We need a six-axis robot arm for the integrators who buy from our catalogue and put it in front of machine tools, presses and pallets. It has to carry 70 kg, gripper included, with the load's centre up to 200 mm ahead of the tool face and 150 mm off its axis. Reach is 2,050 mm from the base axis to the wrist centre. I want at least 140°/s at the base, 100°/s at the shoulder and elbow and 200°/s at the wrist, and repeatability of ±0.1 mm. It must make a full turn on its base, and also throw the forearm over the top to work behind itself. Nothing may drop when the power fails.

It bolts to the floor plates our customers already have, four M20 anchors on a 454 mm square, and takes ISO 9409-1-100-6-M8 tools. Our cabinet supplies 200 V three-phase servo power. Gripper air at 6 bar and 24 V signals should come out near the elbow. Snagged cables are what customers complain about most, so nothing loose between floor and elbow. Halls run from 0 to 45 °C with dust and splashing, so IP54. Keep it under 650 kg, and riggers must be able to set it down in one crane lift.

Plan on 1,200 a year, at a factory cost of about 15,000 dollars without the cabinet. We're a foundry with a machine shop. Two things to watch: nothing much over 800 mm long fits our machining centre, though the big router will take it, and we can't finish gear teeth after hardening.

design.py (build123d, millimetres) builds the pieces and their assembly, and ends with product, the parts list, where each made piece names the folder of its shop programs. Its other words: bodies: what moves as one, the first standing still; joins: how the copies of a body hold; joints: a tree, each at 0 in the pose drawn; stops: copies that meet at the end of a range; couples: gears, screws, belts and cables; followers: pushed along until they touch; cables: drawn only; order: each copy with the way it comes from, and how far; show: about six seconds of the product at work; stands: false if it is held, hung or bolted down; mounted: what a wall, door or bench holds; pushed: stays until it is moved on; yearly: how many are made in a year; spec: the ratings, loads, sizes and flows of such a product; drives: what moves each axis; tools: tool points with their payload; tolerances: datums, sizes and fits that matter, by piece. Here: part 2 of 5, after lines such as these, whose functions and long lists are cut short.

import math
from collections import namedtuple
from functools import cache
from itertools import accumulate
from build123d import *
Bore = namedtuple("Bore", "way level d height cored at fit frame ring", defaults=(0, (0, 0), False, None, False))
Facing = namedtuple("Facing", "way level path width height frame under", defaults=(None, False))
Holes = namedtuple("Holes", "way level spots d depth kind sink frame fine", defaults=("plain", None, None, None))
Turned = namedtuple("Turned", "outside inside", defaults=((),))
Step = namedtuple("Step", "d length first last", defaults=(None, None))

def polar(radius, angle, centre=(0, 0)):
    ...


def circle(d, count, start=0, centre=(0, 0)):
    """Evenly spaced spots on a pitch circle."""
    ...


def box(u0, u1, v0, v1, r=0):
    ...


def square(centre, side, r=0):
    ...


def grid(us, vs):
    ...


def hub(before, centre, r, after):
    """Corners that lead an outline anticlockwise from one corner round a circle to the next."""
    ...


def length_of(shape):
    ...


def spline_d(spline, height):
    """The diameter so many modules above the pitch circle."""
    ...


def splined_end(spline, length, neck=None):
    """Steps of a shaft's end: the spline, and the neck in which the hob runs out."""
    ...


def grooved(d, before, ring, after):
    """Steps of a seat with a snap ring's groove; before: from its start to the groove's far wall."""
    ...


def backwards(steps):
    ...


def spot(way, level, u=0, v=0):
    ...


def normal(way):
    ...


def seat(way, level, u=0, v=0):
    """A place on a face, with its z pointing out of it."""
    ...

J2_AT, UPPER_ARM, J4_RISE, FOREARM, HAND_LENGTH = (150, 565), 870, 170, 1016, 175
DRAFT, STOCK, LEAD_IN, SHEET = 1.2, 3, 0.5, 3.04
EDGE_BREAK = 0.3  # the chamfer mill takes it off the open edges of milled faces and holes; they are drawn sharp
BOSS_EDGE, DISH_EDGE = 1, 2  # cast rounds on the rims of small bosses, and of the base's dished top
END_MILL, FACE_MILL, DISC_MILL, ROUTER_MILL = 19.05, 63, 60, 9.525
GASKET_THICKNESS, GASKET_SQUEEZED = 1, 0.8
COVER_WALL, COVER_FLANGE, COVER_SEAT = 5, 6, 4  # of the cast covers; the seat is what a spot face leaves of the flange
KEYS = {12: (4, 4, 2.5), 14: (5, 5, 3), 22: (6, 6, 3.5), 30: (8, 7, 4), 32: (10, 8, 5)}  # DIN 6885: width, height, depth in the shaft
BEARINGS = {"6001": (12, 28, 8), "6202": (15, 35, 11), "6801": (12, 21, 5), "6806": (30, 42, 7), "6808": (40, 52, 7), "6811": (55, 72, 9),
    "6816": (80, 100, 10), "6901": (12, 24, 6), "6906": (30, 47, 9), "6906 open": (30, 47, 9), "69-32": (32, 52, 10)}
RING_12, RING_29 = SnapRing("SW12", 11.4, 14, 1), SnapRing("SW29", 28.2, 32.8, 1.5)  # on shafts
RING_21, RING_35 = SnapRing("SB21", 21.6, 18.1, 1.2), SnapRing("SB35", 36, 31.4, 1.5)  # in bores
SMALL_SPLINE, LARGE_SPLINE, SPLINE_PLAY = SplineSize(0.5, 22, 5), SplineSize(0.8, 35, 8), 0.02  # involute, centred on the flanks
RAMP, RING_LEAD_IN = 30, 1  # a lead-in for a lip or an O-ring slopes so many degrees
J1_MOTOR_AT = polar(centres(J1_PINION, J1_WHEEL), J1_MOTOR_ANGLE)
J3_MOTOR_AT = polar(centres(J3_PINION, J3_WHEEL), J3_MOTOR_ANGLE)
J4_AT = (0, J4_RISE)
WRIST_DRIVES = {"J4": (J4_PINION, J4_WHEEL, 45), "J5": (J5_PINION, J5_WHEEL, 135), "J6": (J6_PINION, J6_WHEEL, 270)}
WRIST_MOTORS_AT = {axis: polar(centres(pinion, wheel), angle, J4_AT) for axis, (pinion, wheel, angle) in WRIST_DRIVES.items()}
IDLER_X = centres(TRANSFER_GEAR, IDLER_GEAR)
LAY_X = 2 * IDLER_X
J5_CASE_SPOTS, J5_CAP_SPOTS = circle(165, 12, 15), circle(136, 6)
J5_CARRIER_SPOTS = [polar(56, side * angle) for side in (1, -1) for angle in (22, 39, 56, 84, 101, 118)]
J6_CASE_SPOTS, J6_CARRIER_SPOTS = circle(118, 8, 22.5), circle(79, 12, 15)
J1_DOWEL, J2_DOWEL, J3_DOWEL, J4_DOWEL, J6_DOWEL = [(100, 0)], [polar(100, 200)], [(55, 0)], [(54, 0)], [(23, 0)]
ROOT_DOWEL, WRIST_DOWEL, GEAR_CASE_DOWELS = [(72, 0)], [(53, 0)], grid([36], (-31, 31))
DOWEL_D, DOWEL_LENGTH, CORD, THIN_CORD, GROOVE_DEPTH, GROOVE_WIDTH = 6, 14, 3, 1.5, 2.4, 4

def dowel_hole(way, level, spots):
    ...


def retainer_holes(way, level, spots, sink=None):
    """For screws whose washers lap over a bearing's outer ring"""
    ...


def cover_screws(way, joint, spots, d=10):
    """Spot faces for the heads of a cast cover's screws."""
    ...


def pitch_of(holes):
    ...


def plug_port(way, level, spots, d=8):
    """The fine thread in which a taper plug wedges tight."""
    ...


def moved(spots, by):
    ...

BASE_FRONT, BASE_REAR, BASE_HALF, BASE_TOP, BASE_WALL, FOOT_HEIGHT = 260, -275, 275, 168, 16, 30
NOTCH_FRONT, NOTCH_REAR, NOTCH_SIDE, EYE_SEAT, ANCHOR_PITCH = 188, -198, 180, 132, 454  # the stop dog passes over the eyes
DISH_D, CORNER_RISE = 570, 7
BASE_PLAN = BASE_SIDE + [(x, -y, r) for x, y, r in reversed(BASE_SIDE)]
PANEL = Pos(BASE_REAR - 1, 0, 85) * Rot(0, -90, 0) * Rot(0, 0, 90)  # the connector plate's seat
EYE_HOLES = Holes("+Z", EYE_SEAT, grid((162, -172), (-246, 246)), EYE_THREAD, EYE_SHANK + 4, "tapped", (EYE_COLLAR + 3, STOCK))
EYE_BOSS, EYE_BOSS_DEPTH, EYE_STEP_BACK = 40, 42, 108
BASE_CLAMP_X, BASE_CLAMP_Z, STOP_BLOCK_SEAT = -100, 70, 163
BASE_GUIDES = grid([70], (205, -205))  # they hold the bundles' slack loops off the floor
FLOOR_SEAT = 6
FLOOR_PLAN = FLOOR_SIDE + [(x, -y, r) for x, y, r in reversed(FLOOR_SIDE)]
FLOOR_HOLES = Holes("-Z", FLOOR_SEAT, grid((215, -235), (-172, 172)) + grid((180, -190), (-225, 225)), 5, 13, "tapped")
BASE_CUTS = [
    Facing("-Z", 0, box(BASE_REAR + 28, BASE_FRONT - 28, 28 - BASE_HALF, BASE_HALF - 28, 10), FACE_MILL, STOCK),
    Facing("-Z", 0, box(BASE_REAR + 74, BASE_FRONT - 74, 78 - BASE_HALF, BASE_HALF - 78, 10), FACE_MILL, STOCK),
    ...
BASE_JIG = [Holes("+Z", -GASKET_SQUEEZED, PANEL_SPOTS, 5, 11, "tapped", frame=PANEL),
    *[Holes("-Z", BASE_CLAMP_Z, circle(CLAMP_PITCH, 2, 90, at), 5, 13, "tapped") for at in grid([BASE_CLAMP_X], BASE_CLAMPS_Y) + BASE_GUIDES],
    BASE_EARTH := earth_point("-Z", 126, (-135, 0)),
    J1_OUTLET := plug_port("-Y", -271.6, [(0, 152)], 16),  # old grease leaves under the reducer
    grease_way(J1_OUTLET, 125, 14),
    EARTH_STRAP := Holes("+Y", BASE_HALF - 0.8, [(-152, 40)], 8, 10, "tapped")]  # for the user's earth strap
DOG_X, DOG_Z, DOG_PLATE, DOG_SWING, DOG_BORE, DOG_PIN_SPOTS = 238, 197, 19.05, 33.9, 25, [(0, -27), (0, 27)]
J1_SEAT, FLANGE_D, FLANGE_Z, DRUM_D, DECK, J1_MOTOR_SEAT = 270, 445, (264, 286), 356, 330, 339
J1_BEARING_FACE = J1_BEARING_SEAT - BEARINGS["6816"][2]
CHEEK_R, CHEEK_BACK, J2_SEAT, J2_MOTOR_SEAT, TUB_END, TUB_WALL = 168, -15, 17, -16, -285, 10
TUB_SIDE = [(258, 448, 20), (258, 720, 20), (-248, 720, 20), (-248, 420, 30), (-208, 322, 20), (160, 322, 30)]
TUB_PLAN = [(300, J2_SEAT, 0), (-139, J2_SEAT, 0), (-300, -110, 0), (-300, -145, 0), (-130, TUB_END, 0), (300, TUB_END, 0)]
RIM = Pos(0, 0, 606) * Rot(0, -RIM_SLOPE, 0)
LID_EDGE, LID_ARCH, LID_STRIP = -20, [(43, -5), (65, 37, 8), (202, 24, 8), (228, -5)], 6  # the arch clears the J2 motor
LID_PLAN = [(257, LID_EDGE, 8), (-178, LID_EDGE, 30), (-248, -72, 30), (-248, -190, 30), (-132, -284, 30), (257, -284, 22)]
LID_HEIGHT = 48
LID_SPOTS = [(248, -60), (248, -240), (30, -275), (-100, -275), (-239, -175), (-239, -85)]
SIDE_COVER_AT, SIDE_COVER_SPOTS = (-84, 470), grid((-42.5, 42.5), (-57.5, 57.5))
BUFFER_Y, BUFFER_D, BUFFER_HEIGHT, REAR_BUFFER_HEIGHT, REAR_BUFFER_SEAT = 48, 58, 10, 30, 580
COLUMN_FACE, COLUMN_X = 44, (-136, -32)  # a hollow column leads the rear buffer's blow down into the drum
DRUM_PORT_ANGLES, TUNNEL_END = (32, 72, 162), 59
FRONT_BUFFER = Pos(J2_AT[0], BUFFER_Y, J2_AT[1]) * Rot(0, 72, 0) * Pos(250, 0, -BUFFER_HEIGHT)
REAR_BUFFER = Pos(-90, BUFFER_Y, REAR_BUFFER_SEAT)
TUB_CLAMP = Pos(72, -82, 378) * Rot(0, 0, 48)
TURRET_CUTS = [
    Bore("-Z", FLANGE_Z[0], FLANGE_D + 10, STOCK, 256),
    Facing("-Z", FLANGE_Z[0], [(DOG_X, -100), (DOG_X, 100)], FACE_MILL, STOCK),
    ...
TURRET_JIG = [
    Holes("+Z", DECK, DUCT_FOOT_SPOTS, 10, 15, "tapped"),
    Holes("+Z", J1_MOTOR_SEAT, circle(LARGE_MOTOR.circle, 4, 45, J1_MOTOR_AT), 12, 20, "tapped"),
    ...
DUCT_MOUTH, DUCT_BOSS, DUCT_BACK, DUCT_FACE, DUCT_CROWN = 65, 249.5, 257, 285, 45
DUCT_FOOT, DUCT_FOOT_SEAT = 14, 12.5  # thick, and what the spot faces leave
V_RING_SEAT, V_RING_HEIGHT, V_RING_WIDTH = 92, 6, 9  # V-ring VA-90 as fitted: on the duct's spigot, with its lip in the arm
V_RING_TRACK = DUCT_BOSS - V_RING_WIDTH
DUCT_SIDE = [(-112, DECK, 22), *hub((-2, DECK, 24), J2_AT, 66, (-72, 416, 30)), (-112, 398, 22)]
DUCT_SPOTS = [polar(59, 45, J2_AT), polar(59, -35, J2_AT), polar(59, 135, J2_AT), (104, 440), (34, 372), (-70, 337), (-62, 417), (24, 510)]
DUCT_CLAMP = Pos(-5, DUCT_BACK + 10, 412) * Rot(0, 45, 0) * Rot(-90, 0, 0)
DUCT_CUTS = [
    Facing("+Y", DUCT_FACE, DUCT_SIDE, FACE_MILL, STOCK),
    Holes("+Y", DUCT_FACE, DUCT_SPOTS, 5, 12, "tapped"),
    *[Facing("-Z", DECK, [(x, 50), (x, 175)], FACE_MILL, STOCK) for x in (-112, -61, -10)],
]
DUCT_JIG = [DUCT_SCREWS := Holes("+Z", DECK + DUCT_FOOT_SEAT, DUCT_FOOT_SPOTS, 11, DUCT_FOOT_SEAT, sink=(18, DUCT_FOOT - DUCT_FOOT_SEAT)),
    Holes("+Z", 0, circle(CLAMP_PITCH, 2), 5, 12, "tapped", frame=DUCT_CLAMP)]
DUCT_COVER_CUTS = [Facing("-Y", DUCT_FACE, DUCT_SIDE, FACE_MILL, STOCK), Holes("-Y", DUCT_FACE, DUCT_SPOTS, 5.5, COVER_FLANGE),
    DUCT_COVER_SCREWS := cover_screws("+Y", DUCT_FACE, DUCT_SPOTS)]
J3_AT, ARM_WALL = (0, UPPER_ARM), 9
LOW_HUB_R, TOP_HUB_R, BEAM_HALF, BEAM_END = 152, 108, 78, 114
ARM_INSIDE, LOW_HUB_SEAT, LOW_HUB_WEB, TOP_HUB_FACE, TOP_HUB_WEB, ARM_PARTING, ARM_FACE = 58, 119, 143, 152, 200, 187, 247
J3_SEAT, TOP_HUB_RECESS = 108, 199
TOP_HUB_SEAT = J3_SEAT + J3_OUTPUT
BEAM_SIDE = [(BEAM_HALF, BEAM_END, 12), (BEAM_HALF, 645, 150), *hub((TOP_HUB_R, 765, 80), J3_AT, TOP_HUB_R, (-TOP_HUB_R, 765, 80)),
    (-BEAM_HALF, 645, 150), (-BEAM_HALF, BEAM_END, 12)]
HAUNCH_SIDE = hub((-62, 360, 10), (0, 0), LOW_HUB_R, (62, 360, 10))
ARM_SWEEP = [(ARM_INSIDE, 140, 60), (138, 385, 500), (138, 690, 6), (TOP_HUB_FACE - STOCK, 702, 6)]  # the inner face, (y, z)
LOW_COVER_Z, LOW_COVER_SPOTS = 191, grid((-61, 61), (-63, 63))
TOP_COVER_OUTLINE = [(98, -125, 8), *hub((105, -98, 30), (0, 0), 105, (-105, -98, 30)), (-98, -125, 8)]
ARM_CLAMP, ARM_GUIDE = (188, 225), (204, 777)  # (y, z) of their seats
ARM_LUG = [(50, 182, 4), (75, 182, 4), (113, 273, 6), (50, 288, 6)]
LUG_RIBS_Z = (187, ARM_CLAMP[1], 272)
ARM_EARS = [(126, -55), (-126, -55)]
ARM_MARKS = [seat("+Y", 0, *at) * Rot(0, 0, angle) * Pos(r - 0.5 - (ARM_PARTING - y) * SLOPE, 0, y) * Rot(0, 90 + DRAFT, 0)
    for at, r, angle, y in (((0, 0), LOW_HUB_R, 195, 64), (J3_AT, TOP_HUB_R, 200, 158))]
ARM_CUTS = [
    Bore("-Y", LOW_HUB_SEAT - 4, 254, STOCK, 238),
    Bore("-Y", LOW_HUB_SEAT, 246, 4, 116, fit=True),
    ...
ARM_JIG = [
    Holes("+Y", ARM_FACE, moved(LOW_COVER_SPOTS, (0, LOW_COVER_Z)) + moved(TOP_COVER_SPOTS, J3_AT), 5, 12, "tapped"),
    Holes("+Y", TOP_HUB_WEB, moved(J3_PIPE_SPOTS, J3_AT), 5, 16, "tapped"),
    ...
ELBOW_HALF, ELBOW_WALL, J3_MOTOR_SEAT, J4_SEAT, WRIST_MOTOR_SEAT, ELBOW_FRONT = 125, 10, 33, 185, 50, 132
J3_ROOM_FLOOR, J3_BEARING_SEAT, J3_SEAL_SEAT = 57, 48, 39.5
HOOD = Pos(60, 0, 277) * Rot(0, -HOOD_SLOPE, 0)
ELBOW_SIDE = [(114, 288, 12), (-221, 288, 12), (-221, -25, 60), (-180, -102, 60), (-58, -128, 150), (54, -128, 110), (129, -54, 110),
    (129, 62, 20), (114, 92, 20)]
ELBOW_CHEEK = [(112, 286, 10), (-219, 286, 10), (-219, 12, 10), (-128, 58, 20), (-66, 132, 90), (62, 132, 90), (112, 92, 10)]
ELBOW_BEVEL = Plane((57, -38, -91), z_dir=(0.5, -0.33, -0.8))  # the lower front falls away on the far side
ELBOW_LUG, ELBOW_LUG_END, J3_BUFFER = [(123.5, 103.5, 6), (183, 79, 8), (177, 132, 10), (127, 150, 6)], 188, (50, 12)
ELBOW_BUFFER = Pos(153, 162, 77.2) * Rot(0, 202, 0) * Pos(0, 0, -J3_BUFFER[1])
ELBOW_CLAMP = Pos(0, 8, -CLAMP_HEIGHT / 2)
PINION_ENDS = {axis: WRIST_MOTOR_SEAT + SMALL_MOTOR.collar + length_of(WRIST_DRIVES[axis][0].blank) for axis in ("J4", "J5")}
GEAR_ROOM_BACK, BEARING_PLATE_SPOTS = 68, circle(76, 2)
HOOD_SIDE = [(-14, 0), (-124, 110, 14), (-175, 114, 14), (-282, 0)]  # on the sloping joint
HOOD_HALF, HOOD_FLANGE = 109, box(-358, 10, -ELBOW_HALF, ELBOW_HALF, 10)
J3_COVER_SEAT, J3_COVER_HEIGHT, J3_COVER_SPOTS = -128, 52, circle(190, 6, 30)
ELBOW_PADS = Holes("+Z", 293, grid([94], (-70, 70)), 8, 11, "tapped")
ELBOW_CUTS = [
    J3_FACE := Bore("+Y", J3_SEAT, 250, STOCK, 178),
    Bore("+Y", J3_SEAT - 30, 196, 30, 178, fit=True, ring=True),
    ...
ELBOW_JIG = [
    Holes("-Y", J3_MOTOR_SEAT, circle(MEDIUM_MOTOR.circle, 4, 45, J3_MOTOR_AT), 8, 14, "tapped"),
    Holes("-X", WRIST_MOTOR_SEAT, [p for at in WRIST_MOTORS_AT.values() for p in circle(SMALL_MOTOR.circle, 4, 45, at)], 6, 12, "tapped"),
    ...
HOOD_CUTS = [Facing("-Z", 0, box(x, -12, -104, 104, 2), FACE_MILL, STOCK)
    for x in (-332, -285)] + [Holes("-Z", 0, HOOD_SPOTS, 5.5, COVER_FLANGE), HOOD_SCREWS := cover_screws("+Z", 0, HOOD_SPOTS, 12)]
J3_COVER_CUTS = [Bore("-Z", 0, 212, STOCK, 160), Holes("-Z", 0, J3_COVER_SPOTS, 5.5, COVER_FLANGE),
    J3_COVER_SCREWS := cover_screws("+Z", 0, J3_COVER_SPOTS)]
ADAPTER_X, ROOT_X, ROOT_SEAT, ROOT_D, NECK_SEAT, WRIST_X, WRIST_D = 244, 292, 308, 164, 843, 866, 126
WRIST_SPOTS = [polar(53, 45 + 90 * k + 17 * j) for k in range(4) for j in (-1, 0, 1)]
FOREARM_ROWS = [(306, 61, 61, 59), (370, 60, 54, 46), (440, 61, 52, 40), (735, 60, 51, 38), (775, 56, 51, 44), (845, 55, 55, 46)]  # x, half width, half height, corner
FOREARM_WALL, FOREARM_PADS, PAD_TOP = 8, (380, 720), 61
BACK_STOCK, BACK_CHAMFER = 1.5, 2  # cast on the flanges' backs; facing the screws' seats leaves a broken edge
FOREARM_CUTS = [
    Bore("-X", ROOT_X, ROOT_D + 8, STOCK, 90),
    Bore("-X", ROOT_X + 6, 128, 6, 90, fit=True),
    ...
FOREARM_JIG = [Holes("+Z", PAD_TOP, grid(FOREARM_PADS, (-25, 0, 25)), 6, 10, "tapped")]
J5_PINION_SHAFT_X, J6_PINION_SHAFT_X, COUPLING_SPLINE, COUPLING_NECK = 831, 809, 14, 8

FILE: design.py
J5_PINION_SHAFT = Turned(
    [*splined_end(LARGE_SPLINE, COUPLING_SPLINE, COUPLING_NECK), *grooved(30.012, 4, RING_29, 96), Step(29.92, 9), Step(30.012, 16),
        splined_end(LARGE_SPLINE, 0)[1], *backwards(grooved(spline_d(LARGE_SPLINE, 1), 3.5, RING_29, 4))],
    [*grooved(20.99, 3, RING_21, 5), (18, 132.5), (19.98, 22)])
J5_PINION_TRACK = (120, 133)  # hardened; it lies below the seats, so that no bearing scores it
J6_PINION_SHAFT = Turned([*splined_end(SMALL_SPLINE, COUPLING_SPLINE, COUPLING_NECK), *grooved(12.005, 3, RING_12, 5), Step(15, 128, first=0.3),
    Step(13.995, 22, last=0.3), Step(12, 0.8, last=0.3), *backwards(splined_end(SMALL_SPLINE, 6.2))])
# The couplings' funnels point the teeth, so that the shafts find their way in unseen: the tube first, then the shaft in it
J5_COUPLING = Turned([(42, 101)], [Step(spline_d(LARGE_SPLINE, -1), 101, last=4)])
J6_COUPLING = Turned([(22, 45)], [Step(spline_d(SMALL_SPLINE, -1), 45, last=2.5)])

# ---------------------------------------------------------------- wrist, about its centre
WRIST_BACK, BARREL_R, BARREL_BORE, BARREL_END, DISC_R, DISC_Y, J5_SEAT, RING_R, RING_INSIDE = WRIST_X - FOREARM, 42, 62, 44, 78, -50, -88, 96, -58
PLATE_X, J6_SEAT, PLATE_HALF, CASE_Y, CASE_FLOOR, CASE_FACE, CASE_HALF = 102, 122, 68, 54, 67, 87, 56
CASE_SHIM_THICKNESS = 1  # ground to the gap that is measured in each wrist, 0.7 to 1.3
PLATE_BACK = PLATE_X + CASE_SHIM_THICKNESS
# The seal's seat is narrower than the bearing's, and leaves a shoulder on which two washers hold the outer ring
CASE_BEARING_SEAT, CASE_SEAL, CASE_CORE = CASE_FLOOR - BEARINGS["6808"][2], (40, 47, 4), 40
NECK_ROWS = [(-133, 57, 57, 54), (-112, 49, 40, 34), (-80, 43, 37.5, 22), (0, 40, 37.5, 18)]
CARTRIDGE_SPOTS, TRUNNION_SPOTS = circle(73, 4), circle(73, 4, 45)
WRIST_BODY_CUTS = [
    Bore("-Y", DISC_Y, 2 * DISC_R + 6, STOCK, 56),
    Bore("-Y", BARREL_END + 6, BARREL_BORE, BARREL_END + 6 - DISC_Y, 56, fit=True, ring=True),
    Bore("+Y", BARREL_END, 2 * BARREL_R + 6, STOCK, 56),
    J5_CARRIER_SCREWS := Holes("+Y", DISC_Y + 9, J5_CARRIER_SPOTS, 9, 9, sink=(18, 11)),
    Bore("+Y", BARREL_END - 2, BARREL_BORE + 1.6 * THIN_CORD, 2, 56),
    Holes("+Y", BARREL_END, TRUNNION_SPOTS, 4, 10, "tapped"),
    Bore("-X", WRIST_BACK, WRIST_D + 8, STOCK, 56),
    Bore("-X", -43, BARREL_BORE - 1, -43 - WRIST_BACK, 55, fit=True),
    Bore("-X", WRIST_BACK + 2, BARREL_BORE - 1 + 1.6 * THIN_CORD, 2, 55),
    Holes("-X", WRIST_BACK, WRIST_SPOTS, 8, 21, "tapped"),
    Holes("-X", WRIST_BACK, CARTRIDGE_SPOTS, 5, 11, "tapped"),
    dowel_hole("-X", WRIST_BACK, WRIST_DOWEL),
]
WRIST_OUTLET = plug_port("-Z", -BARREL_R, [(0, 0)])._replace(depth=14)
CARTRIDGE = Turned([(83.96, 8), (60.96, 106)], [(46.99, 9), (41, 84), (36, 3), Step(42, 10, last=0.6), (46.99, 8)])
CARTRIDGE_SCREWS = Holes("-Z", 0, CARTRIDGE_SPOTS, 5.5, 8)
TRUNNION = Turned([(34, 5), (61.98, 12), (84, 8), (40.01, 15)], [(27.99, 8), (23, 24), (27.99, 8)])
TRUNNION_SCREWS = Holes("+Z", 20.5, TRUNNION_SPOTS, 4.5, 3.5, sink=(8, 4.5))
IDLER_PIN, BEARING_SPACER = Turned([(15.005, 13.5), (15.025, 10), (20, 3)]), Turned([(27.9, 24)], [(23, 24)])
IDLER_PIN_JIG = [Holes("-Z", 0, [(0, 0)], 6, 12, "tapped")]
RING_SIDE = hub((J6_SEAT + STOCK, PLATE_HALF, 4), (0, 0), RING_R, (J6_SEAT + STOCK, -PLATE_HALF, 4))
GEAR_CASE_SPOTS = grid([-20], (-33, 33)) + grid([64], (-47, 47))
GEAR_COVER_SPOTS = grid((-28, 30, 88), (-48, 48)) + [(-53, 0)]
PLATE_END_SPOT = (112, 0)
GEAR_ROOM = [(96, -40, 10), (96, 40, 10), (-26, 40, 10), (-44, 12, 10), (-44, -12, 10), (-26, -40, 10)]


def gear_case_side(end):
    return [(end, -CASE_HALF, 3), (end, CASE_HALF, 3), (-36, CASE_HALF, 12), (-62, 18, 14), (-62, -18, 14), (-36, -CASE_HALF, 12)]


TILT_CUTS = [
    *[Facing("+X", J6_SEAT, [(-95, z), (95, z)], FACE_MILL, STOCK + 1) for z in (-45, 0, 45)],
    Bore("+X", PLATE_X - 5, BARREL_BORE, 25, 56, fit=True, ring=True),
    Holes("+X", J6_SEAT, J6_CASE_SPOTS, 6, 21, "tapped"),
    GEAR_CASE_SCREWS := Holes("+X", PLATE_X + 11, GEAR_CASE_SPOTS, 7, 15, sink=(12, 9)),
    Holes("+X", PLATE_X + 8, GEAR_CASE_DOWELS, 5, 10, sink=(9, 12)),
    *[Facing("-X", PLATE_BACK, [(y, -72), (y, 72)], FACE_MILL, STOCK + 1) for y in (-12, 30, 70)],
    # The gear case's dowels slide in slots: they keep it square, and leave its height to its bearing
    *[Facing("-X", PLATE_X + 9, [(y, z - 0.6), (y, z + 0.6)], DOWEL_D + 0.03, 8) for y, z in GEAR_CASE_DOWELS],
    Facing("+Y", CASE_FACE, [(PLATE_END_SPOT[0], -70), (PLATE_END_SPOT[0], 70)], FACE_MILL, STOCK),
    Holes("+Y", CASE_FACE, [PLATE_END_SPOT], 6, 12, "tapped"),
    Bore("-Y", J5_SEAT, 256, STOCK, 144),
    Bore("-Y", RING_INSIDE + 1, 150, 31, 144, fit=True),
    Holes("-Y", J5_SEAT, J5_CASE_SPOTS, 6, 17, "tapped"),
]
TILT_JIG = [Holes("+Z", PLATE_HALF - 1, grid([PLATE_END_SPOT[0]], (-34, 34)), 4, 7, "tapped")]  # for a clip on the tool's leads
GEAR_CASE_CUTS = [
    Facing("+Y", CASE_FACE, gear_case_side(PLATE_X), FACE_MILL, STOCK),
    Bore("+Y", CASE_FLOOR, 62, STOCK, CASE_CORE),
    Bore("+Y", CASE_FLOOR, 60, STOCK, 0, (IDLER_X, 0)),
    Bore("+Y", CASE_FLOOR, 35, CASE_FACE - CASE_FLOOR, 22, (LAY_X, 0)),
    Bore("+Y", CASE_BEARING_SEAT, 51.99, CASE_FLOOR - CASE_BEARING_SEAT, CASE_CORE, fit=True),
    Bore("+Y", CASE_Y - 1, CASE_SEAL[1], CASE_BEARING_SEAT - CASE_Y + 1, CASE_CORE, fit=True),
    CASE_RETAINERS := Holes("+Y", CASE_FLOOR, circle(63, 2, 110), 4, 7.5, "tapped", (16, STOCK)),
    Bore("+Y", 27, 27.99, CASE_FLOOR - 27, 22, (LAY_X, 0), True),
    Holes("+Y", CASE_FLOOR, [(IDLER_X, 0)], 15, 13, "reamed"),
    Holes("-Y", CASE_Y + 3, [(IDLER_X, 0)], 15, 0, sink=(21, 3)),  # for the idler pin's head
    LAY_RETAINERS := retainer_holes("+Y", CASE_FLOOR, circle(44, 2, 90, (LAY_X, 0)), (21, STOCK)),
    Holes("+Y", CASE_FACE, GEAR_COVER_SPOTS[:-1], 4, 9, "tapped"),
    Holes("+Y", CASE_FACE, GEAR_COVER_SPOTS[-1:], 6, 12, "tapped"),
    *[Facing("+X", PLATE_X, [(-35, z), (95, z)], FACE_MILL, STOCK + 1) for z in (-28, 28)],
    Holes("+X", PLATE_X, GEAR_CASE_SPOTS, 6, 11, "tapped"),
    dowel_hole("+X", PLATE_X, GEAR_CASE_DOWELS),
]
GEAR_CASE_JIG = [
    WRIST_NIPPLE := Holes("-Z", -CASE_HALF, [(0, 77)], 6, 18, "tapped"),
    DRIVER_HOLE := plug_port("-Y", -29, [(LAY_X, 0)], 10)._replace(depth=13),  # the driver's way to the lay shaft's end screw
]
J5_CAP = Turned([(121.9, 3), (150, 4), (122, 5)])
J5_CAP_SCREWS = Holes("+Z", 7, J5_CAP_SPOTS, 4.5, 4)
J5_CAP_CUTS = [Holes("-Z", 3, J5_CAP_SPOTS, 4.5, 4), Bore("-Z", 1.5, 60, 1.5)]  # old grease gathers in the recess
J5_OUTLET = plug_port("+Z", length_of(J5_CAP), [(0, 0)])._replace(depth=13)
TOOL_FLANGE = Turned([(125, 16)], [(96, 2), (30, 8), (63, 6)])  # ISO 9409-1-100-6-M8
TOOL_FLANGE_CUTS = [
    J6_CARRIER_SCREWS := Holes("+Z", 9, J6_CARRIER_SPOTS, 6.6, 7, sink=(11, 7)),
    Holes("+Z", 16, circle(100, 6, 30), 8, 19, "tapped"),
    Holes("+Z", 16, circle(100, 1), 8, 8, "reamed"),
    dowel_hole("+Z", 10, J6_DOWEL)._replace(d=DOWEL_D + 0.03),
]


# ================================================================ sketches and features
def bends(corners):
    """For each corner (u, v, radius) of an outline: its point, radius, bisector, half angle and its two sides."""
    points = [Vector(*c[:2]) for c in corners]
    for k, (p, c) in enumerate(zip(points, corners)):
        a, b = (points[k - 1] - p).normalized(), (points[(k + 1) % len(points)] - p).normalized()
        yield p, c[2] if len(c) > 2 else 0, (a + b).normalized(), math.radians(a.get_angle(b)) / 2, a, b


def arcs(corners):
    """Start, middle and end of the arc at each corner."""
    return [(p + a * r / math.tan(half), p + mid * (r / math.sin(half) - r), p + b * r / math.tan(half))
        for p, r, mid, half, a, b in bends(corners)]


def inset(corners, by):
    """The outline that lies so far inside another."""
    sense = sum(p[0] * q[1] - p[1] * q[0] for p, q in zip(corners, corners[1:] + corners[:1]))
    inner = []
    for p, r, mid, half, a, b in bends(corners):
        shift = by if b.cross(a).Z * sense > 0 else -by
        q = p + mid * shift / math.sin(half)
        inner.append((q.X, q.Y, max(r - shift, 1) if r else 0))
    return inner


def outline(axis, level, corners, frame=Location()):
    """A sketch with rounded corners, square to an axis."""
    turns = [[spot(axis, level, p.X, p.Y) for p in arc] for arc in arcs(corners)]
    edges = []
    for (start, middle, end), following in zip(turns, turns[1:] + turns[:1]):
        if (end - start).length > 1e-4:
            edges.append(Edge.make_three_point_arc(start, middle, end))
        if (following[0] - end).length > 1e-4:
            edges.append(Edge.make_line(end, following[0]))
    return frame * Face(Wire(edges))


def drafted(axis, start, end, corners, draft=DRAFT, frame=Location()):
    """The two sketches of a wall that leans in from start to end."""
    return [outline(axis, start, corners, frame), outline(axis, end, inset(corners, abs(end - start) * math.tan(math.radians(draft))),
        frame)]


def prism(axis, start, end, corners, mode=Mode.ADD, frame=Location()):
    extrude(outline(axis, start, corners, frame), end - start, dir=Plane(frame * seat(axis, 0)).z_dir, mode=mode)


def spun(axis, profile, at=(0, 0), mode=Mode.ADD, frame=Location()):
    """Revolves a half section of (radius, level[, corner radius]) about an axis through at."""
    place = frame * seat(axis, 0, *at)
    revolve(outline("Y", 0, profile, place), Axis(place), mode=mode)


def boss(axis, start, end, d, at=(0, 0), draft=0, mode=Mode.ADD, frame=Location(), edge=0):
    tip = d / 2 - abs(end - start) * math.tan(math.radians(draft))
    spun(axis, [(0, start), (d / 2, start), (tip, end, edge), (0, end)], at, mode, frame)


def run_out(axis, level, top, d, at=(0, 0)):
    """A cast groove in which the cutter of a sunk seat ends, so that it leaves no square rim."""
    wide = top - level + 2 * EDGE_BREAK
    spun(axis, [(d / 2, level - EDGE_BREAK), (d / 2 + wide, top + EDGE_BREAK), (d / 2 - wide, top + EDGE_BREAK)], at, Mode.SUBTRACT)


def crowned(axis, start, end, corners, edge, draft=DRAFT):
    """A drafted block whose far edge is rounded."""
    with BuildPart() as block:
        loft(drafted(axis, start, end, corners, draft), ruled=True)
        fillet(block.faces().sort_by(Axis((0, 0, 0), normal(axis) * (end - start)))[-1].edges(), edge)
    return block.part


def mouths(holes, above=0):
    return [(holes.frame or Location()) * seat(holes.way, holes.level, *at) * Pos(0, 0, above) for at in holes.spots]


def hole_section(holes):
    r, top = holes.d / 2, holes.sink[1] + 0.5 if holes.sink else 0.5
    section = [(0, top), (holes.sink[0] / 2, top), (holes.sink[0] / 2, 0), (r, 0)] if holes.sink else [(0, top), (r, top)]
    if holes.kind != "tapped":
        return section + [(r, -holes.depth - 0.5), (0, -holes.depth - 0.5)]
    pitch = pitch_of(holes)
    core, floor = round(holes.d - pitch + 0.01, 1) / 2, -holes.depth - 2 * pitch
    return section + [(r, -holes.depth), (core, -holes.depth), (core, floor), (0, floor)]


def lead_in(size, room=math.inf):
    """Across and along the axis: the usual chamfer, or a ramp if it is larger."""
    size = LEAD_IN if size is None else size
    across = min(size, room)
    return across, across / math.tan(math.radians(RAMP if size > LEAD_IN else 45))


def machine(cuts):
    """Takes the bores, faces and holes out of the piece that is being built."""
    for cut in cuts:
        frame, rise = cut.frame or Location(), -1 if cut.way[0] == "-" else 1
        if isinstance(cut, Holes):
            drill = Solid.revolve(outline("Y", 0, hole_section(cut)), 360, Axis.Z)
            add([place * drill for place in mouths(cut)], mode=Mode.SUBTRACT)
        elif isinstance(cut, Bore):
            r, top = cut.d / 2, cut.height + 0.2
            wider, deep = lead_in(RING_LEAD_IN if cut.ring else None)
            mouth = [(r, cut.height - deep), (r + wider * (1 + 0.2 / deep), top)] if cut.fit else [(r, top)]
            spun("Z", [(0, 0), (r, 0), *mouth, (0, top)], mode=Mode.SUBTRACT, frame=frame * seat(cut.way, cut.level, *cut.at))
        else:
            swept = inset(cut.path, -cut.width / 2) if len(cut.path) > 2 else slot(*cut.path, cut.width)
            prism(cut.way[1], cut.level, cut.level + rise * (cut.height + 1), swept, Mode.SUBTRACT, frame)


def slot(start, end, width):
    """Corners of a slot with round ends about two centres."""
    heading = math.degrees(math.atan2(end[1] - start[1], end[0] - start[0]))
    return [(*polar(width / math.sqrt(2), heading + turn, at), width / 2)
        for at, turn in ((end, -45), (end, 45), (start, 135), (start, 225))]


def contour(steps, side):
    """(radius, z) along the outside (side 1) or the bore (-1) of a turned piece, with a lead-in at every sharp edge."""
    points, z = [], 0
    for k, step in enumerate(Step(*step) for step in steps):
        r = step.d / 2
        before, after = (max(side * (r - steps[j][0] / 2), 0) if 0 <= j < len(steps) else math.inf for j in (k - 1, k + 1))
        first, last = lead_in(step.first, before), lead_in(step.last, after)
        points += [(r - side * first[0], z), (r, z + first[1])]
        z += step.length
        points += [(r, z - last[1]), (r - side * last[0], z)]
    return list(dict.fromkeys((round(r, 4), round(z, 4)) for r, z in points))


def half_section(shape):
    return outline("Y", 0, contour(shape.outside, 1) + (contour(shape.inside, -1)[::-1] or [(0, length_of(shape)), (0, 0)]))


def keyseats(d, keys):
    """Key seats on the +X side of a shaft along z."""
    width, _, depth = KEYS[d]
    return [Facing("+X", d / 2 - depth, [(0, z - (length - width) / 2), (0, z + (length - width) / 2)], width, depth) for z, length in keys]


def keyway_top(d):
    _, height, depth = KEYS[round(d)]
    return round(d) / 2 + height - depth + 0.3


def keyway(d, start, end):
    prism("Z", start, end, box(0, keyway_top(d), -KEYS[round(d)][0] / 2, KEYS[round(d)][0] / 2), Mode.SUBTRACT)


def opening(gland):
    """The way (radial, axial) in which a groove opens."""
    return {"out": (1, 0), "in": (-1, 0), "+Z": (0, 1), "-Z": (0, -1)}[gland.side]


def groove(gland):
    r, z = (GROOVE_DEPTH if opens else GROOVE_WIDTH / 2 for opens in opening(gland))
    spun("Z", box(gland.radius - r, gland.radius + r, gland.z - z, gland.z + z), gland.at, Mode.SUBTRACT)


def sections(rows, wall=0):
    """Rounded sections across x, drafted from z = 0, from rows of (x, half width, half height, corner radius)."""
    def corners(w, h, r):
        top = w - h * math.tan(math.radians(DRAFT))
        return [(w, 0, 0), (top, h, r), (-top, h, r), (-w, 0, 0), (-top, -h, r), (top, -h, r)]
    return [outline("X", x, inset(corners(*sizes), wall)) for x, *sizes in rows]


def earth_boss(hole, height=16):
    """Takes an earth point's boss out of the room that is being built."""
    boss("Z", -height, hole.sink[1], hole.sink[0] - 2, mode=Mode.SUBTRACT, frame=mouths(hole)[0])


def casting(skin, room, cuts):
    with BuildPart() as piece:
        add(skin)
        add(room, mode=Mode.SUBTRACT)
        machine(cuts)
    return piece.part


def turned(shape, cuts=()):
    with BuildPart() as piece:
        revolve(half_section(shape), Axis.Z)
        machine(cuts)
    return piece.part


# ================================================================ castings: the skin, the room that the cores leave, and the cuts
@cache
def base_skin():
    with BuildPart() as skin:
        add(crowned("Z", -STOCK, BASE_TOP + CORNER_RISE, BASE_PLAN, 10))
        boss("Z", BASE_TOP, BASE_TOP + CORNER_RISE + 1, DISH_D, draft=-45, mode=Mode.SUBTRACT)  # the corners stand above the dished top
        fillet(skin.edges(Select.NEW), DISH_EDGE)
        add(crowned("Z", -STOCK, FOOT_HEIGHT, box(BASE_REAR + 1, BASE_FRONT - 1, 1 - BASE_HALF, BASE_HALF - 1, 36), 3))
        for at in ANCHOR_HOLES.spots:
            run_out("Z", ANCHOR_HOLES.level, FOOT_HEIGHT, ANCHOR_HOLES.sink[0], at)
        for x, y in EYE_HOLES.spots:  # steps for the lifting eyes
            step = square((x + math.copysign(20, x), y + math.copysign(20, y)), 104, 22)
            loft(drafted("Z", EYE_SEAT + 2, BASE_TOP + CORNER_RISE + 1, step, -20), ruled=True, mode=Mode.SUBTRACT)
        boss("Z", BASE_TOP - 1, BASE_TOP + 4 + STOCK, 358, draft=10)
        prism("Z", -12, -GASKET_SQUEEZED, box(-162, 162, -70, 70, 10), frame=PANEL)
    return skin.part

@cache
def base_room():
    with BuildPart() as room:
        add(crowned("Z", -STOCK - 1, BASE_TOP - 20, [(x, y, max(r, 14)) for x, y, r in inset(BASE_PLAN, BASE_WALL)], 6))
        boss("Z", BASE_TOP, 138, 350, draft=20, mode=Mode.SUBTRACT)
        for at in EYE_HOLES.spots:  # the wall follows each step, with a boss round the eye's thread
            prism("Z", EYE_SEAT - BASE_WALL, BASE_TOP, square(at, EYE_STEP_BACK, 36), Mode.SUBTRACT)
            prism("Z", EYE_SEAT - EYE_BOSS_DEPTH, BASE_TOP, square(at, EYE_BOSS, 14), Mode.SUBTRACT)
        for side in (1, -1):  # ribs from the reducer's seat to the walls
            prism("X", -7, 7, [(side * 165, 150), (side * 165, 125), (side * 270, 50), (side * 270, 150)], Mode.SUBTRACT)
        prism("Y", -7, 7, [(165, 150), (165, 125), (255, 50), (255, 150)], Mode.SUBTRACT)
        prism("Z", BASE_CLAMP_Z, 140, box(BASE_CLAMP_X - 9, BASE_CLAMP_X + 9, -76, 76, 6), Mode.SUBTRACT)
        for x, y in BASE_GUIDES:
            prism("Z", BASE_CLAMP_Z, BASE_TOP, box(x - 8, x + 8, y - 38, y + 38, 6), Mode.SUBTRACT)
        earth_boss(BASE_EARTH)
        prism("Z", 131, BASE_TOP, box(BASE_REAR, -160, -28, 28), Mode.SUBTRACT)
        prism("Z", 139, BASE_TOP, box(-14, 14, -BASE_HALF, -160), Mode.SUBTRACT)  # round the grease outlet
        boss("Z", 130, BASE_TOP + 40, 66.5, draft=1)
        prism("Z", -30, 1, box(-137, 137, -51, 51, 10), frame=PANEL)
    return room.part


def make_base():
    recess = Facing("-Z", FLOOR_SEAT, inset(FLOOR_PLAN, END_MILL / 2), END_MILL, FLOOR_SEAT)
    return casting(base_skin(), base_room(), BASE_CUTS + [recess, FLOOR_HOLES] + BASE_JIG)


def tub(wall, top):
    """The motor tub, or with wall its inside, up to top above the sloping rim."""
    with BuildPart() as shape:
        add(crowned("Y", 0, TUB_END + wall, inset(TUB_SIDE, wall), 4 if wall else 12))
        loft(drafted("Y", 0, J2_SEAT - wall, inset(TUB_SIDE, wall)), ruled=True)
        plan = inset(TUB_PLAN, wall)
        for a, b, y in ((plan[1], plan[2], 60), (plan[4], plan[3], -330)):  # the two slanting rear corners
            far = (a[0] + (a[0] - b[0]) * (y - a[1]) / (a[1] - b[1]), y)
            prism("Z", 300, 740, [far, b[:2], (b[0], y)], Mode.SUBTRACT)
        split(bisect_by=Plane(RIM).offset(top), keep=Keep.BOTTOM)
    return shape.part


@cache
def turret_skin():
    cheek = hub((208, FLANGE_Z[1] - 2), J2_AT, CHEEK_R, (-30, FLANGE_Z[1] - 2))
    with BuildPart() as skin:
        add(tub(0, STOCK))
        spun("Z", [(0, FLANGE_Z[0] - STOCK), (FLANGE_D / 2, FLANGE_Z[0] - STOCK), (FLANGE_D / 2, FLANGE_Z[1], 3),
            (DRUM_D / 2, FLANGE_Z[1], 6), (DRUM_D / 2, DECK + STOCK, 5), (0, DECK + STOCK)])
        prism("Z", DECK - 0.5, DECK + 5, box(-142, 20, TUNNEL_END, 82), Mode.SUBTRACT)  # relief behind the duct's seat
        for angle in DRUM_PORT_ANGLES:  # ribs on the drum, beside its ports
            prism("Z", FLANGE_Z[1] - 1, DECK + STOCK - 1, box(160, 188, -14, 14, 10), frame=Rot(0, 0, angle))
        prism("Z", FLANGE_Z[0] - STOCK, FLANGE_Z[1] - 3.2, [(188, -110), (DOG_X + 20, -42, 16), (DOG_X + 20, 42, 16), (188, 110)])
        prism("Z", 308, 332, square(J1_MOTOR_AT, 176, 16))
        boss("Z", FLANGE_Z[1] - 1, 310, 96, J1_MOTOR_AT)
        add(crowned("Y", 0, CHEEK_BACK, [(x, z, c[0] if c else 8) for x, z, *c in cheek], 5))
        loft(drafted("Y", 0, J2_SEAT - 0.5, [(x, z, c[0] if c else 8) for x, z, *c in cheek]), ruled=True)
        prism("Y", J2_MOTOR_SEAT - STOCK, 0, square(J2_AT, 174, 31))
        boss("Y", 10, J2_SEAT + STOCK, 2 * CHEEK_R - 4, J2_AT, 5)
        add(crowned("Y", 0, CHEEK_BACK + 1, square(polar(CHEEK_R - 8, 68, J2_AT), 26, 6), 2))  # pad for the zero mark
        add(crowned("Y", 0, TUNNEL_END, box(-114, 50, DECK - 10, 404, 10), 2))  # cable tunnel
        prism("Z", -52, 0, [(-36, -34, 8), (34, -34, 8), (34, 34, 8), (-36, 34, 34)], frame=FRONT_BUFFER)
        prism("Y", 10, BUFFER_Y + 32, [(150, FLANGE_Z[1] - 2), (205, FLANGE_Z[1] - 2), (205, 300), (168, DECK), (150, DECK)])  # gusset under that boss
        prism("Y", BUFFER_Y + 24, BUFFER_Y + 35, [(201, 334, 4), (178, 324, 4), (208, 296, 3)], Mode.SUBTRACT)  # pocket in its side
        add(crowned("Y", 0, COLUMN_FACE, box(*COLUMN_X, DECK - 4, REAR_BUFFER_SEAT, 4), 1))
        with BuildPart():  # the rear buffer's bracket
            prism("Z", -44, 0, hub((36, -36), (0, 0), BUFFER_D / 2, (-36, -36)), frame=REAR_BUFFER)
            prism("X", -37, 37, [(-36, 0), (30, 0), (30, -18), (-4, -44), (-36, -44)], Mode.INTERSECT, REAR_BUFFER)
    return skin.part


@cache
def turret_room():
    with BuildPart() as room:
        add(tub(TUB_WALL, -16))
        prism("Y", CHEEK_BACK, 30, box(COLUMN_X[0] - 4, 330, 300, 740), Mode.SUBTRACT)
        prism("Z", -20, 40, [(240, -30, 12), (-176, -30, 12), (-231, -78, 12), (-231, -183, 12), (-127, -267, 12), (240, -267, 12)],
            frame=RIM)
        prism("Z", 320, J1_MOTOR_SEAT + STOCK, square(J1_MOTOR_AT, 174, 31), Mode.SUBTRACT)
        prism("Y", -40, TUNNEL_END - 10, box(-102, 40, 337, 394, 8))
        prism("Y", 40, 90, box(-102, -20, 338, 393, 8))
        prism("Y", -20, 60, box(SIDE_COVER_AT[0] - 33, SIDE_COVER_AT[0] + 33, SIDE_COVER_AT[1] - 48, SIDE_COVER_AT[1] + 48, 10))
        prism("Y", TUB_END + 12, CHEEK_BACK, moved(octagon(180, 117), J2_AT))  # the J2 motor's way out
        prism("Y", TUB_END - 1, TUB_END + 20, [(59, 474, 8), (241, 474, 8), (241, 672), (59, 672), (59, 587, 4), (44.5, 585, 4),
            (44.5, 545, 4), (59, 543, 4)])
        prism("Y", J2_MOTOR_SEAT - STOCK, 0, square(J2_AT, 174, 31), Mode.SUBTRACT)
        boss("Z", 325, J1_MOTOR_SEAT - 0.5, 88, mode=Mode.SUBTRACT)  # a collar keeps water from the J1 seal
        prism("Z", -55, 0, box(-38, 38, -9, 9, 4), Mode.SUBTRACT, TUB_CLAMP)
        earth_boss(TURRET_EARTH)
        spun("Y", [(0, -30), (38, -30), (38, J2_SEAT - 9), (127, J2_SEAT - 9), (125.9, 60), (0, 60)], J2_AT)
        spun("Z", [(0, 220), (128, 220), (128, 304, 5), (64, 304), (58, J1_BEARING_FACE - STOCK), (34, J1_BEARING_FACE - STOCK), (34, 350),
            (0, 350)])  # J1 gear room
        spun("Z", [(0, 240), (26, 240), (26, 275), (38, 275), (38, 360), (0, 360)], J1_MOTOR_AT)
    return room.part


def make_turret():
    return casting(turret_skin(), turret_room(), TURRET_CUTS + TURRET_JIG)


LID_SIDE = Pos(0, LID_EDGE, -STOCK) * Rot(DRAFT, 0, 0) * Pos(0, 0, STOCK)


def arch(wider):
    """The outline so far outside the lid's arch, down to the joint."""
    first, *top, last = inset(LID_ARCH, -wider)
    feet = [(x + (up[0] - x) * z / (z - up[1]), 0) for (x, z, _), up in ((first, top[0]), (last, top[-1]))]
    return [feet[0], *top, feet[1]]


@cache
def turret_lid_skin():
    with BuildPart() as skin:
        loft(drafted("Z", -STOCK, COVER_FLANGE, LID_PLAN), ruled=True)
        add(crowned("Z", 0, LID_HEIGHT, lid_crown(), 12, 12))
        prism("Y", -24, 0, arch(LID_STRIP + 2), frame=LID_SIDE)  # the face that carries the sealing strip
    return skin.part


def lid_crown():
    """The crown stands inside the screws, and runs out to the cheek."""
    return [(x, LID_EDGE - 2 if y > -40 else y, 30) for x, y, _ in inset(LID_PLAN, 15)]


@cache
def turret_lid_room():
    with BuildPart() as room:
        add(crowned("Z", -STOCK - 1, LID_HEIGHT - COVER_WALL, inset(lid_crown(), COVER_WALL - 0.8), 7, 12))
        prism("Y", -50, -10, LID_ARCH)
    return room.part


LID_CUTS = [Facing("-Z", 0, inset(LID_PLAN, 10), FACE_MILL, STOCK), Holes("-Z", 0, LID_SPOTS, 5.5, COVER_FLANGE),
    LID_SCREWS := cover_screws("+Z", 0, LID_SPOTS)]


def make_turret_lid():
    return casting(turret_lid_skin(), turret_lid_room(), LID_CUTS)


@cache
def cable_duct_skin():
    with BuildPart() as skin:
        add(crowned("Y", DUCT_FACE + STOCK, DUCT_BACK, DUCT_SIDE, 4))
        boss("Y", DUCT_BACK + 5, DUCT_BOSS, 127, J2_AT, DRAFT)
        boss("Y", DUCT_BOSS, V_RING_TRACK + 2, V_RING_SEAT, J2_AT, DRAFT)
        prism("Y", DUCT_MOUTH, DUCT_BACK + 8, box(-110, -12, DECK + 1, 399, 8))
        prism("Z", DECK - STOCK, DECK + DUCT_FOOT, [(-136, DUCT_MOUTH, 4), (14, DUCT_MOUTH, 4), (14, 154, 12), (-106, 154, 12), (-136, 120, 12)])
    return skin.part


@cache
def cable_duct_room():
    with BuildPart() as room:
        add(crowned("Y", DUCT_FACE + STOCK + 1, DUCT_BACK + 6, inset(DUCT_SIDE, 6), 3))
        for at in DUCT_SPOTS:
            boss("Y", DUCT_BACK, DUCT_FACE + 10, 15, at, mode=Mode.SUBTRACT)
        prism("Z", -10, 0, box(-38, 38, -9, 9, 4), Mode.SUBTRACT, DUCT_CLAMP)
        prism("Y", DUCT_MOUTH - 25, DUCT_BACK + 12, box(-102, -20, DECK + 16, 392, 8))
        boss("Y", DUCT_BACK + 10, DUCT_BACK - 30, 82, J2_AT, 3)
    return room.part


def make_cable_duct():
    return casting(cable_duct_skin(), cable_duct_room(), DUCT_CUTS + DUCT_JIG)


def duct_crown(wall):
    with BuildPart() as crown:
        add(crowned("Y", DUCT_FACE - (STOCK + 1 if wall else 0), DUCT_FACE + DUCT_CROWN - wall, inset(DUCT_SIDE, 1 + wall), 12 - wall, 6))
        for at in DUCT_SPOTS:  # notches for the screws
            boss("Y", DUCT_FACE - 5, DUCT_FACE + DUCT_CROWN + 1, 13 + 2 * wall, at, -2, Mode.SUBTRACT)
    return crown.part


@cache
def duct_cover_skin():
    with BuildPart() as skin:
        loft(drafted("Y", DUCT_FACE - STOCK, DUCT_FACE + COVER_FLANGE, DUCT_SIDE), ruled=True)
        add(duct_crown(0))
    return skin.part


def duct_cover_room():
    return duct_crown(COVER_WALL)


def make_duct_cover():
    return casting(duct_cover_skin(), duct_cover_room(), DUCT_COVER_CUTS)


def inside_of_arm(wall=0):
    """All that lies on the turret's side of the arm's inner face."""
    face = [(108, -170), (108, -108, 20), (ARM_INSIDE, -72, 20), *ARM_SWEEP, (ARM_SWEEP[-1][0], 1000)]
    return [(0, -170), *[(y + wall, *rest) for y, *rest in face], (0, 1000)]


@cache
def upper_arm_skin():
    with BuildPart() as skin:
        loft(drafted("Y", ARM_PARTING, ARM_INSIDE - 1, HAUNCH_SIDE), ruled=True)
        loft(drafted("Y", ARM_PARTING, ARM_INSIDE - 1, BEAM_SIDE), ruled=True)
        prism("X", -170, 170, inside_of_arm(), Mode.SUBTRACT)
        spun("Y", [(0, 50), (141, 50), (139, LOW_HUB_SEAT - 4 - STOCK, 2), (0, LOW_HUB_SEAT - 4 - STOCK)], mode=Mode.SUBTRACT)  # skirt round the reducer
        spun("Y", [(0, 50), (122, 50), (119.5, LOW_HUB_SEAT - STOCK), (61, LOW_HUB_SEAT - STOCK), (58, LOW_HUB_SEAT + 4),
            (0, LOW_HUB_SEAT + 4)], mode=Mode.SUBTRACT)
        spun("Y", [(0, 140), (97.5, 140), (96.5, TOP_HUB_SEAT - 4 - STOCK, 2), (85, TOP_HUB_SEAT - 4 - STOCK), (84.5, TOP_HUB_SEAT - STOCK),
            (0, TOP_HUB_SEAT - STOCK)], J3_AT, Mode.SUBTRACT)  # the J3 reducer's recess
        with BuildPart(mode=Mode.SUBTRACT):  # the dish in which the hub's screws lie
            spun("Y", [(0, LOW_HUB_WEB), (136, LOW_HUB_WEB, 8), (141, ARM_PARTING + 1), (0, ARM_PARTING + 1)])
            prism("X", -170, 170, [(162, -170), (162, -84, 10), (ARM_PARTING + 1, -66), (ARM_PARTING + 1, -170)])
            loft(drafted("Y", ARM_PARTING + 2, LOW_HUB_WEB - 1, box(-BEAM_HALF - 1, BEAM_HALF + 1, BEAM_END - 1, 200, 13), -DRAFT),
                ruled=True, mode=Mode.SUBTRACT)
        add(crowned("Y", ARM_PARTING, ARM_FACE - 1, BEAM_SIDE, 7))
        for pad in (square((0, LOW_COVER_Z), 146, 10), [(x, z + UPPER_ARM, r) for x, z, r in inset(TOP_COVER_OUTLINE, -1.5)]):
            loft(drafted("Y", ARM_FACE - 10, ARM_FACE + STOCK, pad), ruled=True)
        boss("Y", LOW_HUB_WEB - 1, ARM_FACE + STOCK, 130, draft=DRAFT)  # cable boss on the J2 axis
        loft(drafted("Y", LOW_HUB_WEB - 1, ARM_FACE - 2, box(-34, 34, 30, 130)), ruled=True)
        for x, z in ARM_EARS:
            boss("Y", ARM_PARTING + 2, LOW_HUB_WEB - 1, 24, (x, z), -DRAFT)
            loft(drafted("Y", LOW_HUB_WEB - 1, ARM_PARTING - 8, slot((x * 0.4, z * 0.4), (x, z), 12)), ruled=True)
        add(crowned("Y", 125, 22, ARM_LUG, 1))
        for place in ARM_MARKS:  # flats for the zero marks
            prism("Z", 0, 2, box(-6, 12, -15, 15), Mode.SUBTRACT, place)
    return skin.part


@cache
def upper_arm_room():
    with BuildPart() as room:
        prism("Y", 60, ARM_FACE - 1 - ARM_WALL, inset(BEAM_SIDE, ARM_WALL + 1))
        prism("Y", 60, ARM_PARTING - ARM_WALL, inset(HAUNCH_SIDE, ARM_WALL + 2))
        prism("X", -170, 170, inside_of_arm(ARM_WALL + 1), Mode.SUBTRACT)
        boss("Y", 50, ARM_PARTING - ARM_WALL + 1, 2 * LOW_HUB_R - 2, mode=Mode.SUBTRACT)
        boss("Y", 140, TOP_HUB_WEB + 2, 2 * TOP_HUB_R + 6, J3_AT, mode=Mode.SUBTRACT)
        prism("Y", 165, V_RING_TRACK - 7, box(-23, 23, 0, 170))
        boss("Y", LOW_HUB_WEB + 2, ARM_FACE + 35, 100, draft=DRAFT)
        loft(drafted("Y", 220, ARM_FACE + 35, square((0, LOW_COVER_Z), 104, 14)), ruled=True)
        loft(drafted("Y", 220, ARM_FACE + 35, [(x, z + UPPER_ARM, r) for x, z, r in hub((86, -106, 25), (0, 0), 90, (-86, -106, 25))]),
            ruled=True)
        for y, z in (ARM_CLAMP, ARM_GUIDE):  # ribs under the cable clamps
            prism("Y", 60, y, box(-39, 39, z - 6, z + 6, 4), Mode.SUBTRACT)
        for z in LUG_RIBS_Z:  # ribs behind the stop lug
            prism("Z", z - 9, z + 9, [(-75, 60), (130, 60), (130, 165), (60, 165)], Mode.SUBTRACT)
        earth_boss(ARM_EARTH, 28)
    return room.part


def make_upper_arm():
    return casting(upper_arm_skin(), upper_arm_room(), ARM_CUTS + ARM_JIG)


@cache
def elbow_housing_skin():
    with BuildPart() as skin:
        add(crowned("Y", 0, -ELBOW_HALF, ELBOW_SIDE, 6))
        add(crowned("Y", 0, J3_SEAT + STOCK, ELBOW_SIDE, 3))
        run_out("Y", J3_SEAT, J3_SEAT + STOCK, J3_FACE.d)
        add(crowned("Y", 100, ELBOW_HALF, inset(ELBOW_CHEEK, 0.5), 4))
        split(bisect_by=Plane(HOOD).offset(STOCK), keep=Keep.BOTTOM)
        split(bisect_by=ELBOW_BEVEL, keep=Keep.BOTTOM)
        for at in ELBOW_PADS.spots:  # pads for valves
            boss("Z", 280, ELBOW_PADS.level, 26, at, 5, edge=BOSS_EDGE)
        spun("X", [(0, 100), (108, 100), (108, 116), (102, 122, 6), (102, J4_SEAT + STOCK), (0, J4_SEAT + STOCK)], J4_AT)
        add(crowned("Y", 0, ELBOW_LUG_END, ELBOW_LUG, 2))
        prism("Y", 60, ELBOW_HALF - 3, box(104, 130, 101, 145))
        boss("Z", -10, 0, J3_BUFFER[0], frame=ELBOW_BUFFER)
        boss("Y", 90, 106, 24, J4_NIPPLE.spots[0], 5, edge=BOSS_EDGE)
        boss("Y", -95, J4_ROOM_OUTLET.level, 24, J4_ROOM_OUTLET.spots[0], 5, edge=BOSS_EDGE)
        boss("Y", -ELBOW_HALF + 8, J3_COVER_SEAT - STOCK, 207, J3_MOTOR_AT, 3)
        add(crowned("X", 112, ELBOW_FRONT, [(-52, -46, 10), (16, -46, 10), (24, -58, 6), (42, -58, 8), (42, -8, 10), (-52, -8, 10)], BOSS_EDGE, 0))
    return skin.part


@cache
def elbow_housing_room():
    with BuildPart() as room:
        prism("Y", ELBOW_WALL - ELBOW_HALF, 100, inset(ELBOW_SIDE, ELBOW_WALL + 2))
        prism("Y", 90, ELBOW_HALF - ELBOW_WALL, inset(ELBOW_CHEEK, ELBOW_WALL + 1))
        split(bisect_by=ELBOW_BEVEL.offset(-ELBOW_WALL), keep=Keep.BOTTOM)
        split(bisect_by=Plane(HOOD).offset(25), keep=Keep.BOTTOM)
        prism("Y", -130, 130, box(WRIST_MOTOR_SEAT + 1, 150, 66, 300, 6), Mode.SUBTRACT)  # the wrist gearbox
        for at in WRIST_MOTORS_AT.values():
            prism("X", WRIST_MOTOR_SEAT - 2, 60, square(at, 85, 11), Mode.SUBTRACT)
        spun("Y", [(0, 36), (50, 36), (62, 48), (97, 48, 8), (97, 66, 4), (121, 66, 4), (121, 130), (0, 130)], mode=Mode.SUBTRACT)  # the J3 gearbox
        prism("Y", J3_MOTOR_SEAT - STOCK, 61, square(J3_MOTOR_AT, 126, 22), Mode.SUBTRACT)
        with BuildPart(mode=Mode.SUBTRACT):  # the reducer's seat feeds the motor's pad as it freezes
            prism("Y", 56, 70, square(J3_MOTOR_AT, 126, 22))
            boss("Y", 56, 70, 242, mode=Mode.INTERSECT)
        boss("Y", 56, 130, 70, J3_MOTOR_AT, mode=Mode.SUBTRACT)
        prism("Z", -22, 10, box(-370, -343, -130, 130), Mode.SUBTRACT, HOOD)
        boss("Y", -100, -170, 172, J3_MOTOR_AT, DRAFT)
        spun("Y", [(0, 26), (21, 26), (21, J3_ROOM_FLOOR + STOCK), (46, J3_ROOM_FLOOR + STOCK), (49, J3_ROOM_FLOOR), (90, J3_ROOM_FLOOR, 3),
            (88, 150), (0, 150)])
        boss("Y", J3_MOTOR_SEAT - 17, J3_MOTOR_SEAT + 53, 44, J3_MOTOR_AT)
        prism("X", GEAR_ROOM_BACK, 102, [(-104, 84, 14), (30, 84, 20), (104, 150, 20), (104, 274, 14), (-104, 274, 14)])
        spun("X", [(0, 90), (94, 90), (94, 150, 6), (72, 160), (72, 230), (0, 230)], J4_AT)
        boss("X", 60, GEAR_ROOM_BACK + STOCK, 90, J4_AT, mode=Mode.SUBTRACT)
        for axis, end in PINION_ENDS.items():  # lugs for the pinions' outer bearings
            prism("X", end + 3, end + 13, slot(WRIST_MOTORS_AT[axis], polar(100, WRIST_DRIVES[axis][2], J4_AT), 38), Mode.SUBTRACT)
        prism("Z", -105, 0, box(-37, 37, -8, 8, 4), Mode.SUBTRACT, ELBOW_CLAMP)
        earth_boss(ELBOW_EARTH)
        for at in WRIST_MOTORS_AT.values():
            boss("X", 40, 80, 44, at)
    return room.part


def make_elbow_housing():
    return casting(elbow_housing_skin(), elbow_housing_room(), ELBOW_CUTS + ELBOW_JIG)


def hood_crown(wall):
    with BuildPart() as crown:
        side = inset(HOOD_SIDE, wall)
        prism("Y", -130, 130, [(side[0][0] + 2, -STOCK - 1), *side, (side[-1][0] - 2, -STOCK - 1)] if wall else side)
        loft(drafted("Z", -10, 130, box(-400, 50, wall - HOOD_HALF, HOOD_HALF - wall)), ruled=True, mode=Mode.INTERSECT)
        fillet([e for e in crown.edges() if abs(e.center().Y) > 90 and e.center().Z > 20], 3 if wall else 6)
    return crown.part


@cache
def elbow_hood_skin():
    with BuildPart() as skin:
        loft(drafted("Z", -STOCK, COVER_FLANGE, HOOD_FLANGE), ruled=True)
        add(hood_crown(0))
    return skin.part


def elbow_hood_room():
    return hood_crown(COVER_WALL - 1)


def make_elbow_hood():
    return casting(elbow_hood_skin(), elbow_hood_room(), HOOD_CUTS)


def j3_motor_cover_skin():
    with BuildPart() as skin:
        spun("Z", [(0, -STOCK), (102, -STOCK), (101.5, COVER_FLANGE), (89.5, COVER_FLANGE), (87, J3_COVER_HEIGHT, 10), (0, J3_COVER_HEIGHT)])
    return skin.part


def j3_motor_cover_room():
    with BuildPart() as room:
        spun("Z", [(0, -STOCK - 1), (85.5, -STOCK - 1), (82.5, J3_COVER_HEIGHT - COVER_WALL, 5), (0, J3_COVER_HEIGHT - COVER_WALL)])
    return room.part


def make_j3_motor_cover():
    return casting(j3_motor_cover_skin(), j3_motor_cover_room(), J3_COVER_CUTS)


@cache
def forearm_skin():
    with BuildPart() as skin:
        loft(sections(FOREARM_ROWS), ruled=True)
        for k in range(4):  # scoops for the wrist's screws, with ribs between them
            prism("Y", -50, 50, [(735, 75), (772, 43.5, 30), (850, 43.5), (850, 75)], Mode.SUBTRACT, Rot(45 + 90 * k, 0, 0))
        for face, screws_at, r, inward in ((ROOT_X, ROOT_SEAT, ROOT_D / 2, 1), (WRIST_X, NECK_SEAT, WRIST_D / 2, -1)):
            front, back = face - inward * STOCK, screws_at + inward * BACK_STOCK
            spun("X", [(0, front), (r, front), (r, back - inward * BACK_CHAMFER), (r - BACK_CHAMFER, back), (0, back)])
        boss("X", ROOT_SEAT + BACK_STOCK, ROOT_SEAT + BACK_STOCK + 5, 134, draft=55)  # the root's fillet, in which the facing ends
        for x in FOREARM_PADS:  # pads for the user's equipment
            add(crowned("Z", 40, PAD_TOP, slot((x, -26), (x, 26), 24), 2, 5))
    return skin.part


@cache
def forearm_room():
    with BuildPart() as room:
        loft(sections([(ROOT_X - 50, 56, 56, 55), (320, 56, 56, 55), *FOREARM_ROWS[1:3], (720, 60, 51, 38), (765, 44, 42, 41),
            (WRIST_X + 50, 44, 42, 41)], FOREARM_WALL), ruled=True)
    return room.part


def make_forearm():
    return casting(forearm_skin(), forearm_room(), FOREARM_CUTS + FOREARM_JIG)


@cache
def wrist_body_skin():
    with BuildPart() as skin:
        spun("Y", [(0, DISC_Y - STOCK), (DISC_R, DISC_Y - STOCK), (DISC_R, -34, 3), (BARREL_R, -32.5, 3), (BARREL_R, BARREL_END + STOCK),
            (0, BARREL_END + STOCK)])
        loft(sections(NECK_ROWS), ruled=True)
        spun("X", [(0, WRIST_BACK - STOCK), (WRIST_D / 2, WRIST_BACK - STOCK), (WRIST_D / 2, -132, 2), (0, -132)])
        for k in range(4):  # hollows in which the flange's holes come out
            prism("Z", -40, 40, [(-132, 70), (-132, 45, 1), (-124, 45, 20), (-106, 50), (-106, 70)], Mode.SUBTRACT, Rot(45 + 90 * k, 0, 0))
    return skin.part


def wrist_body_room():
    with BuildPart() as room:
        boss("Y", -85, 80, 56)
        boss("X", WRIST_BACK - 35, 0, 55)
        boss("X", -44, -20, 63)  # room for the mitre gear
    return room.part


def make_wrist_body():
    return casting(wrist_body_skin(), wrist_body_room(), WRIST_BODY_CUTS + [WRIST_OUTLET])


@cache
def tilting_housing_skin():
    with BuildPart() as skin:
        add(crowned("Y", J5_SEAT - STOCK, RING_INSIDE, RING_SIDE, 3))
        prism("Y", J5_SEAT, CASE_FACE + STOCK, box(PLATE_BACK - STOCK, J6_SEAT + 2, 1 - PLATE_HALF, PLATE_HALF - 1, 5))
        prism("Z", 7 - PLATE_HALF, PLATE_HALF - 7, [(84, RING_INSIDE - 1), (PLATE_X, RING_INSIDE - 1), (PLATE_X, -44)])  # gusset
        prism("Z", -90, 90, [(86, J5_SEAT - 4), (130, J5_SEAT - 4), (130, J5_SEAT + 20)], Mode.SUBTRACT)
    return skin.part


def tilting_housing_room():
    with BuildPart() as room:
        boss("Y", J5_SEAT - STOCK - 1, RING_INSIDE + 25, 145.5, draft=DRAFT)
        boss("X", PLATE_X - 5, J6_SEAT + 5, 56)
    return room.part

def make_tilting_housing():
    return casting(tilting_housing_skin(), tilting_housing_room(), TILT_CUTS + TILT_JIG)
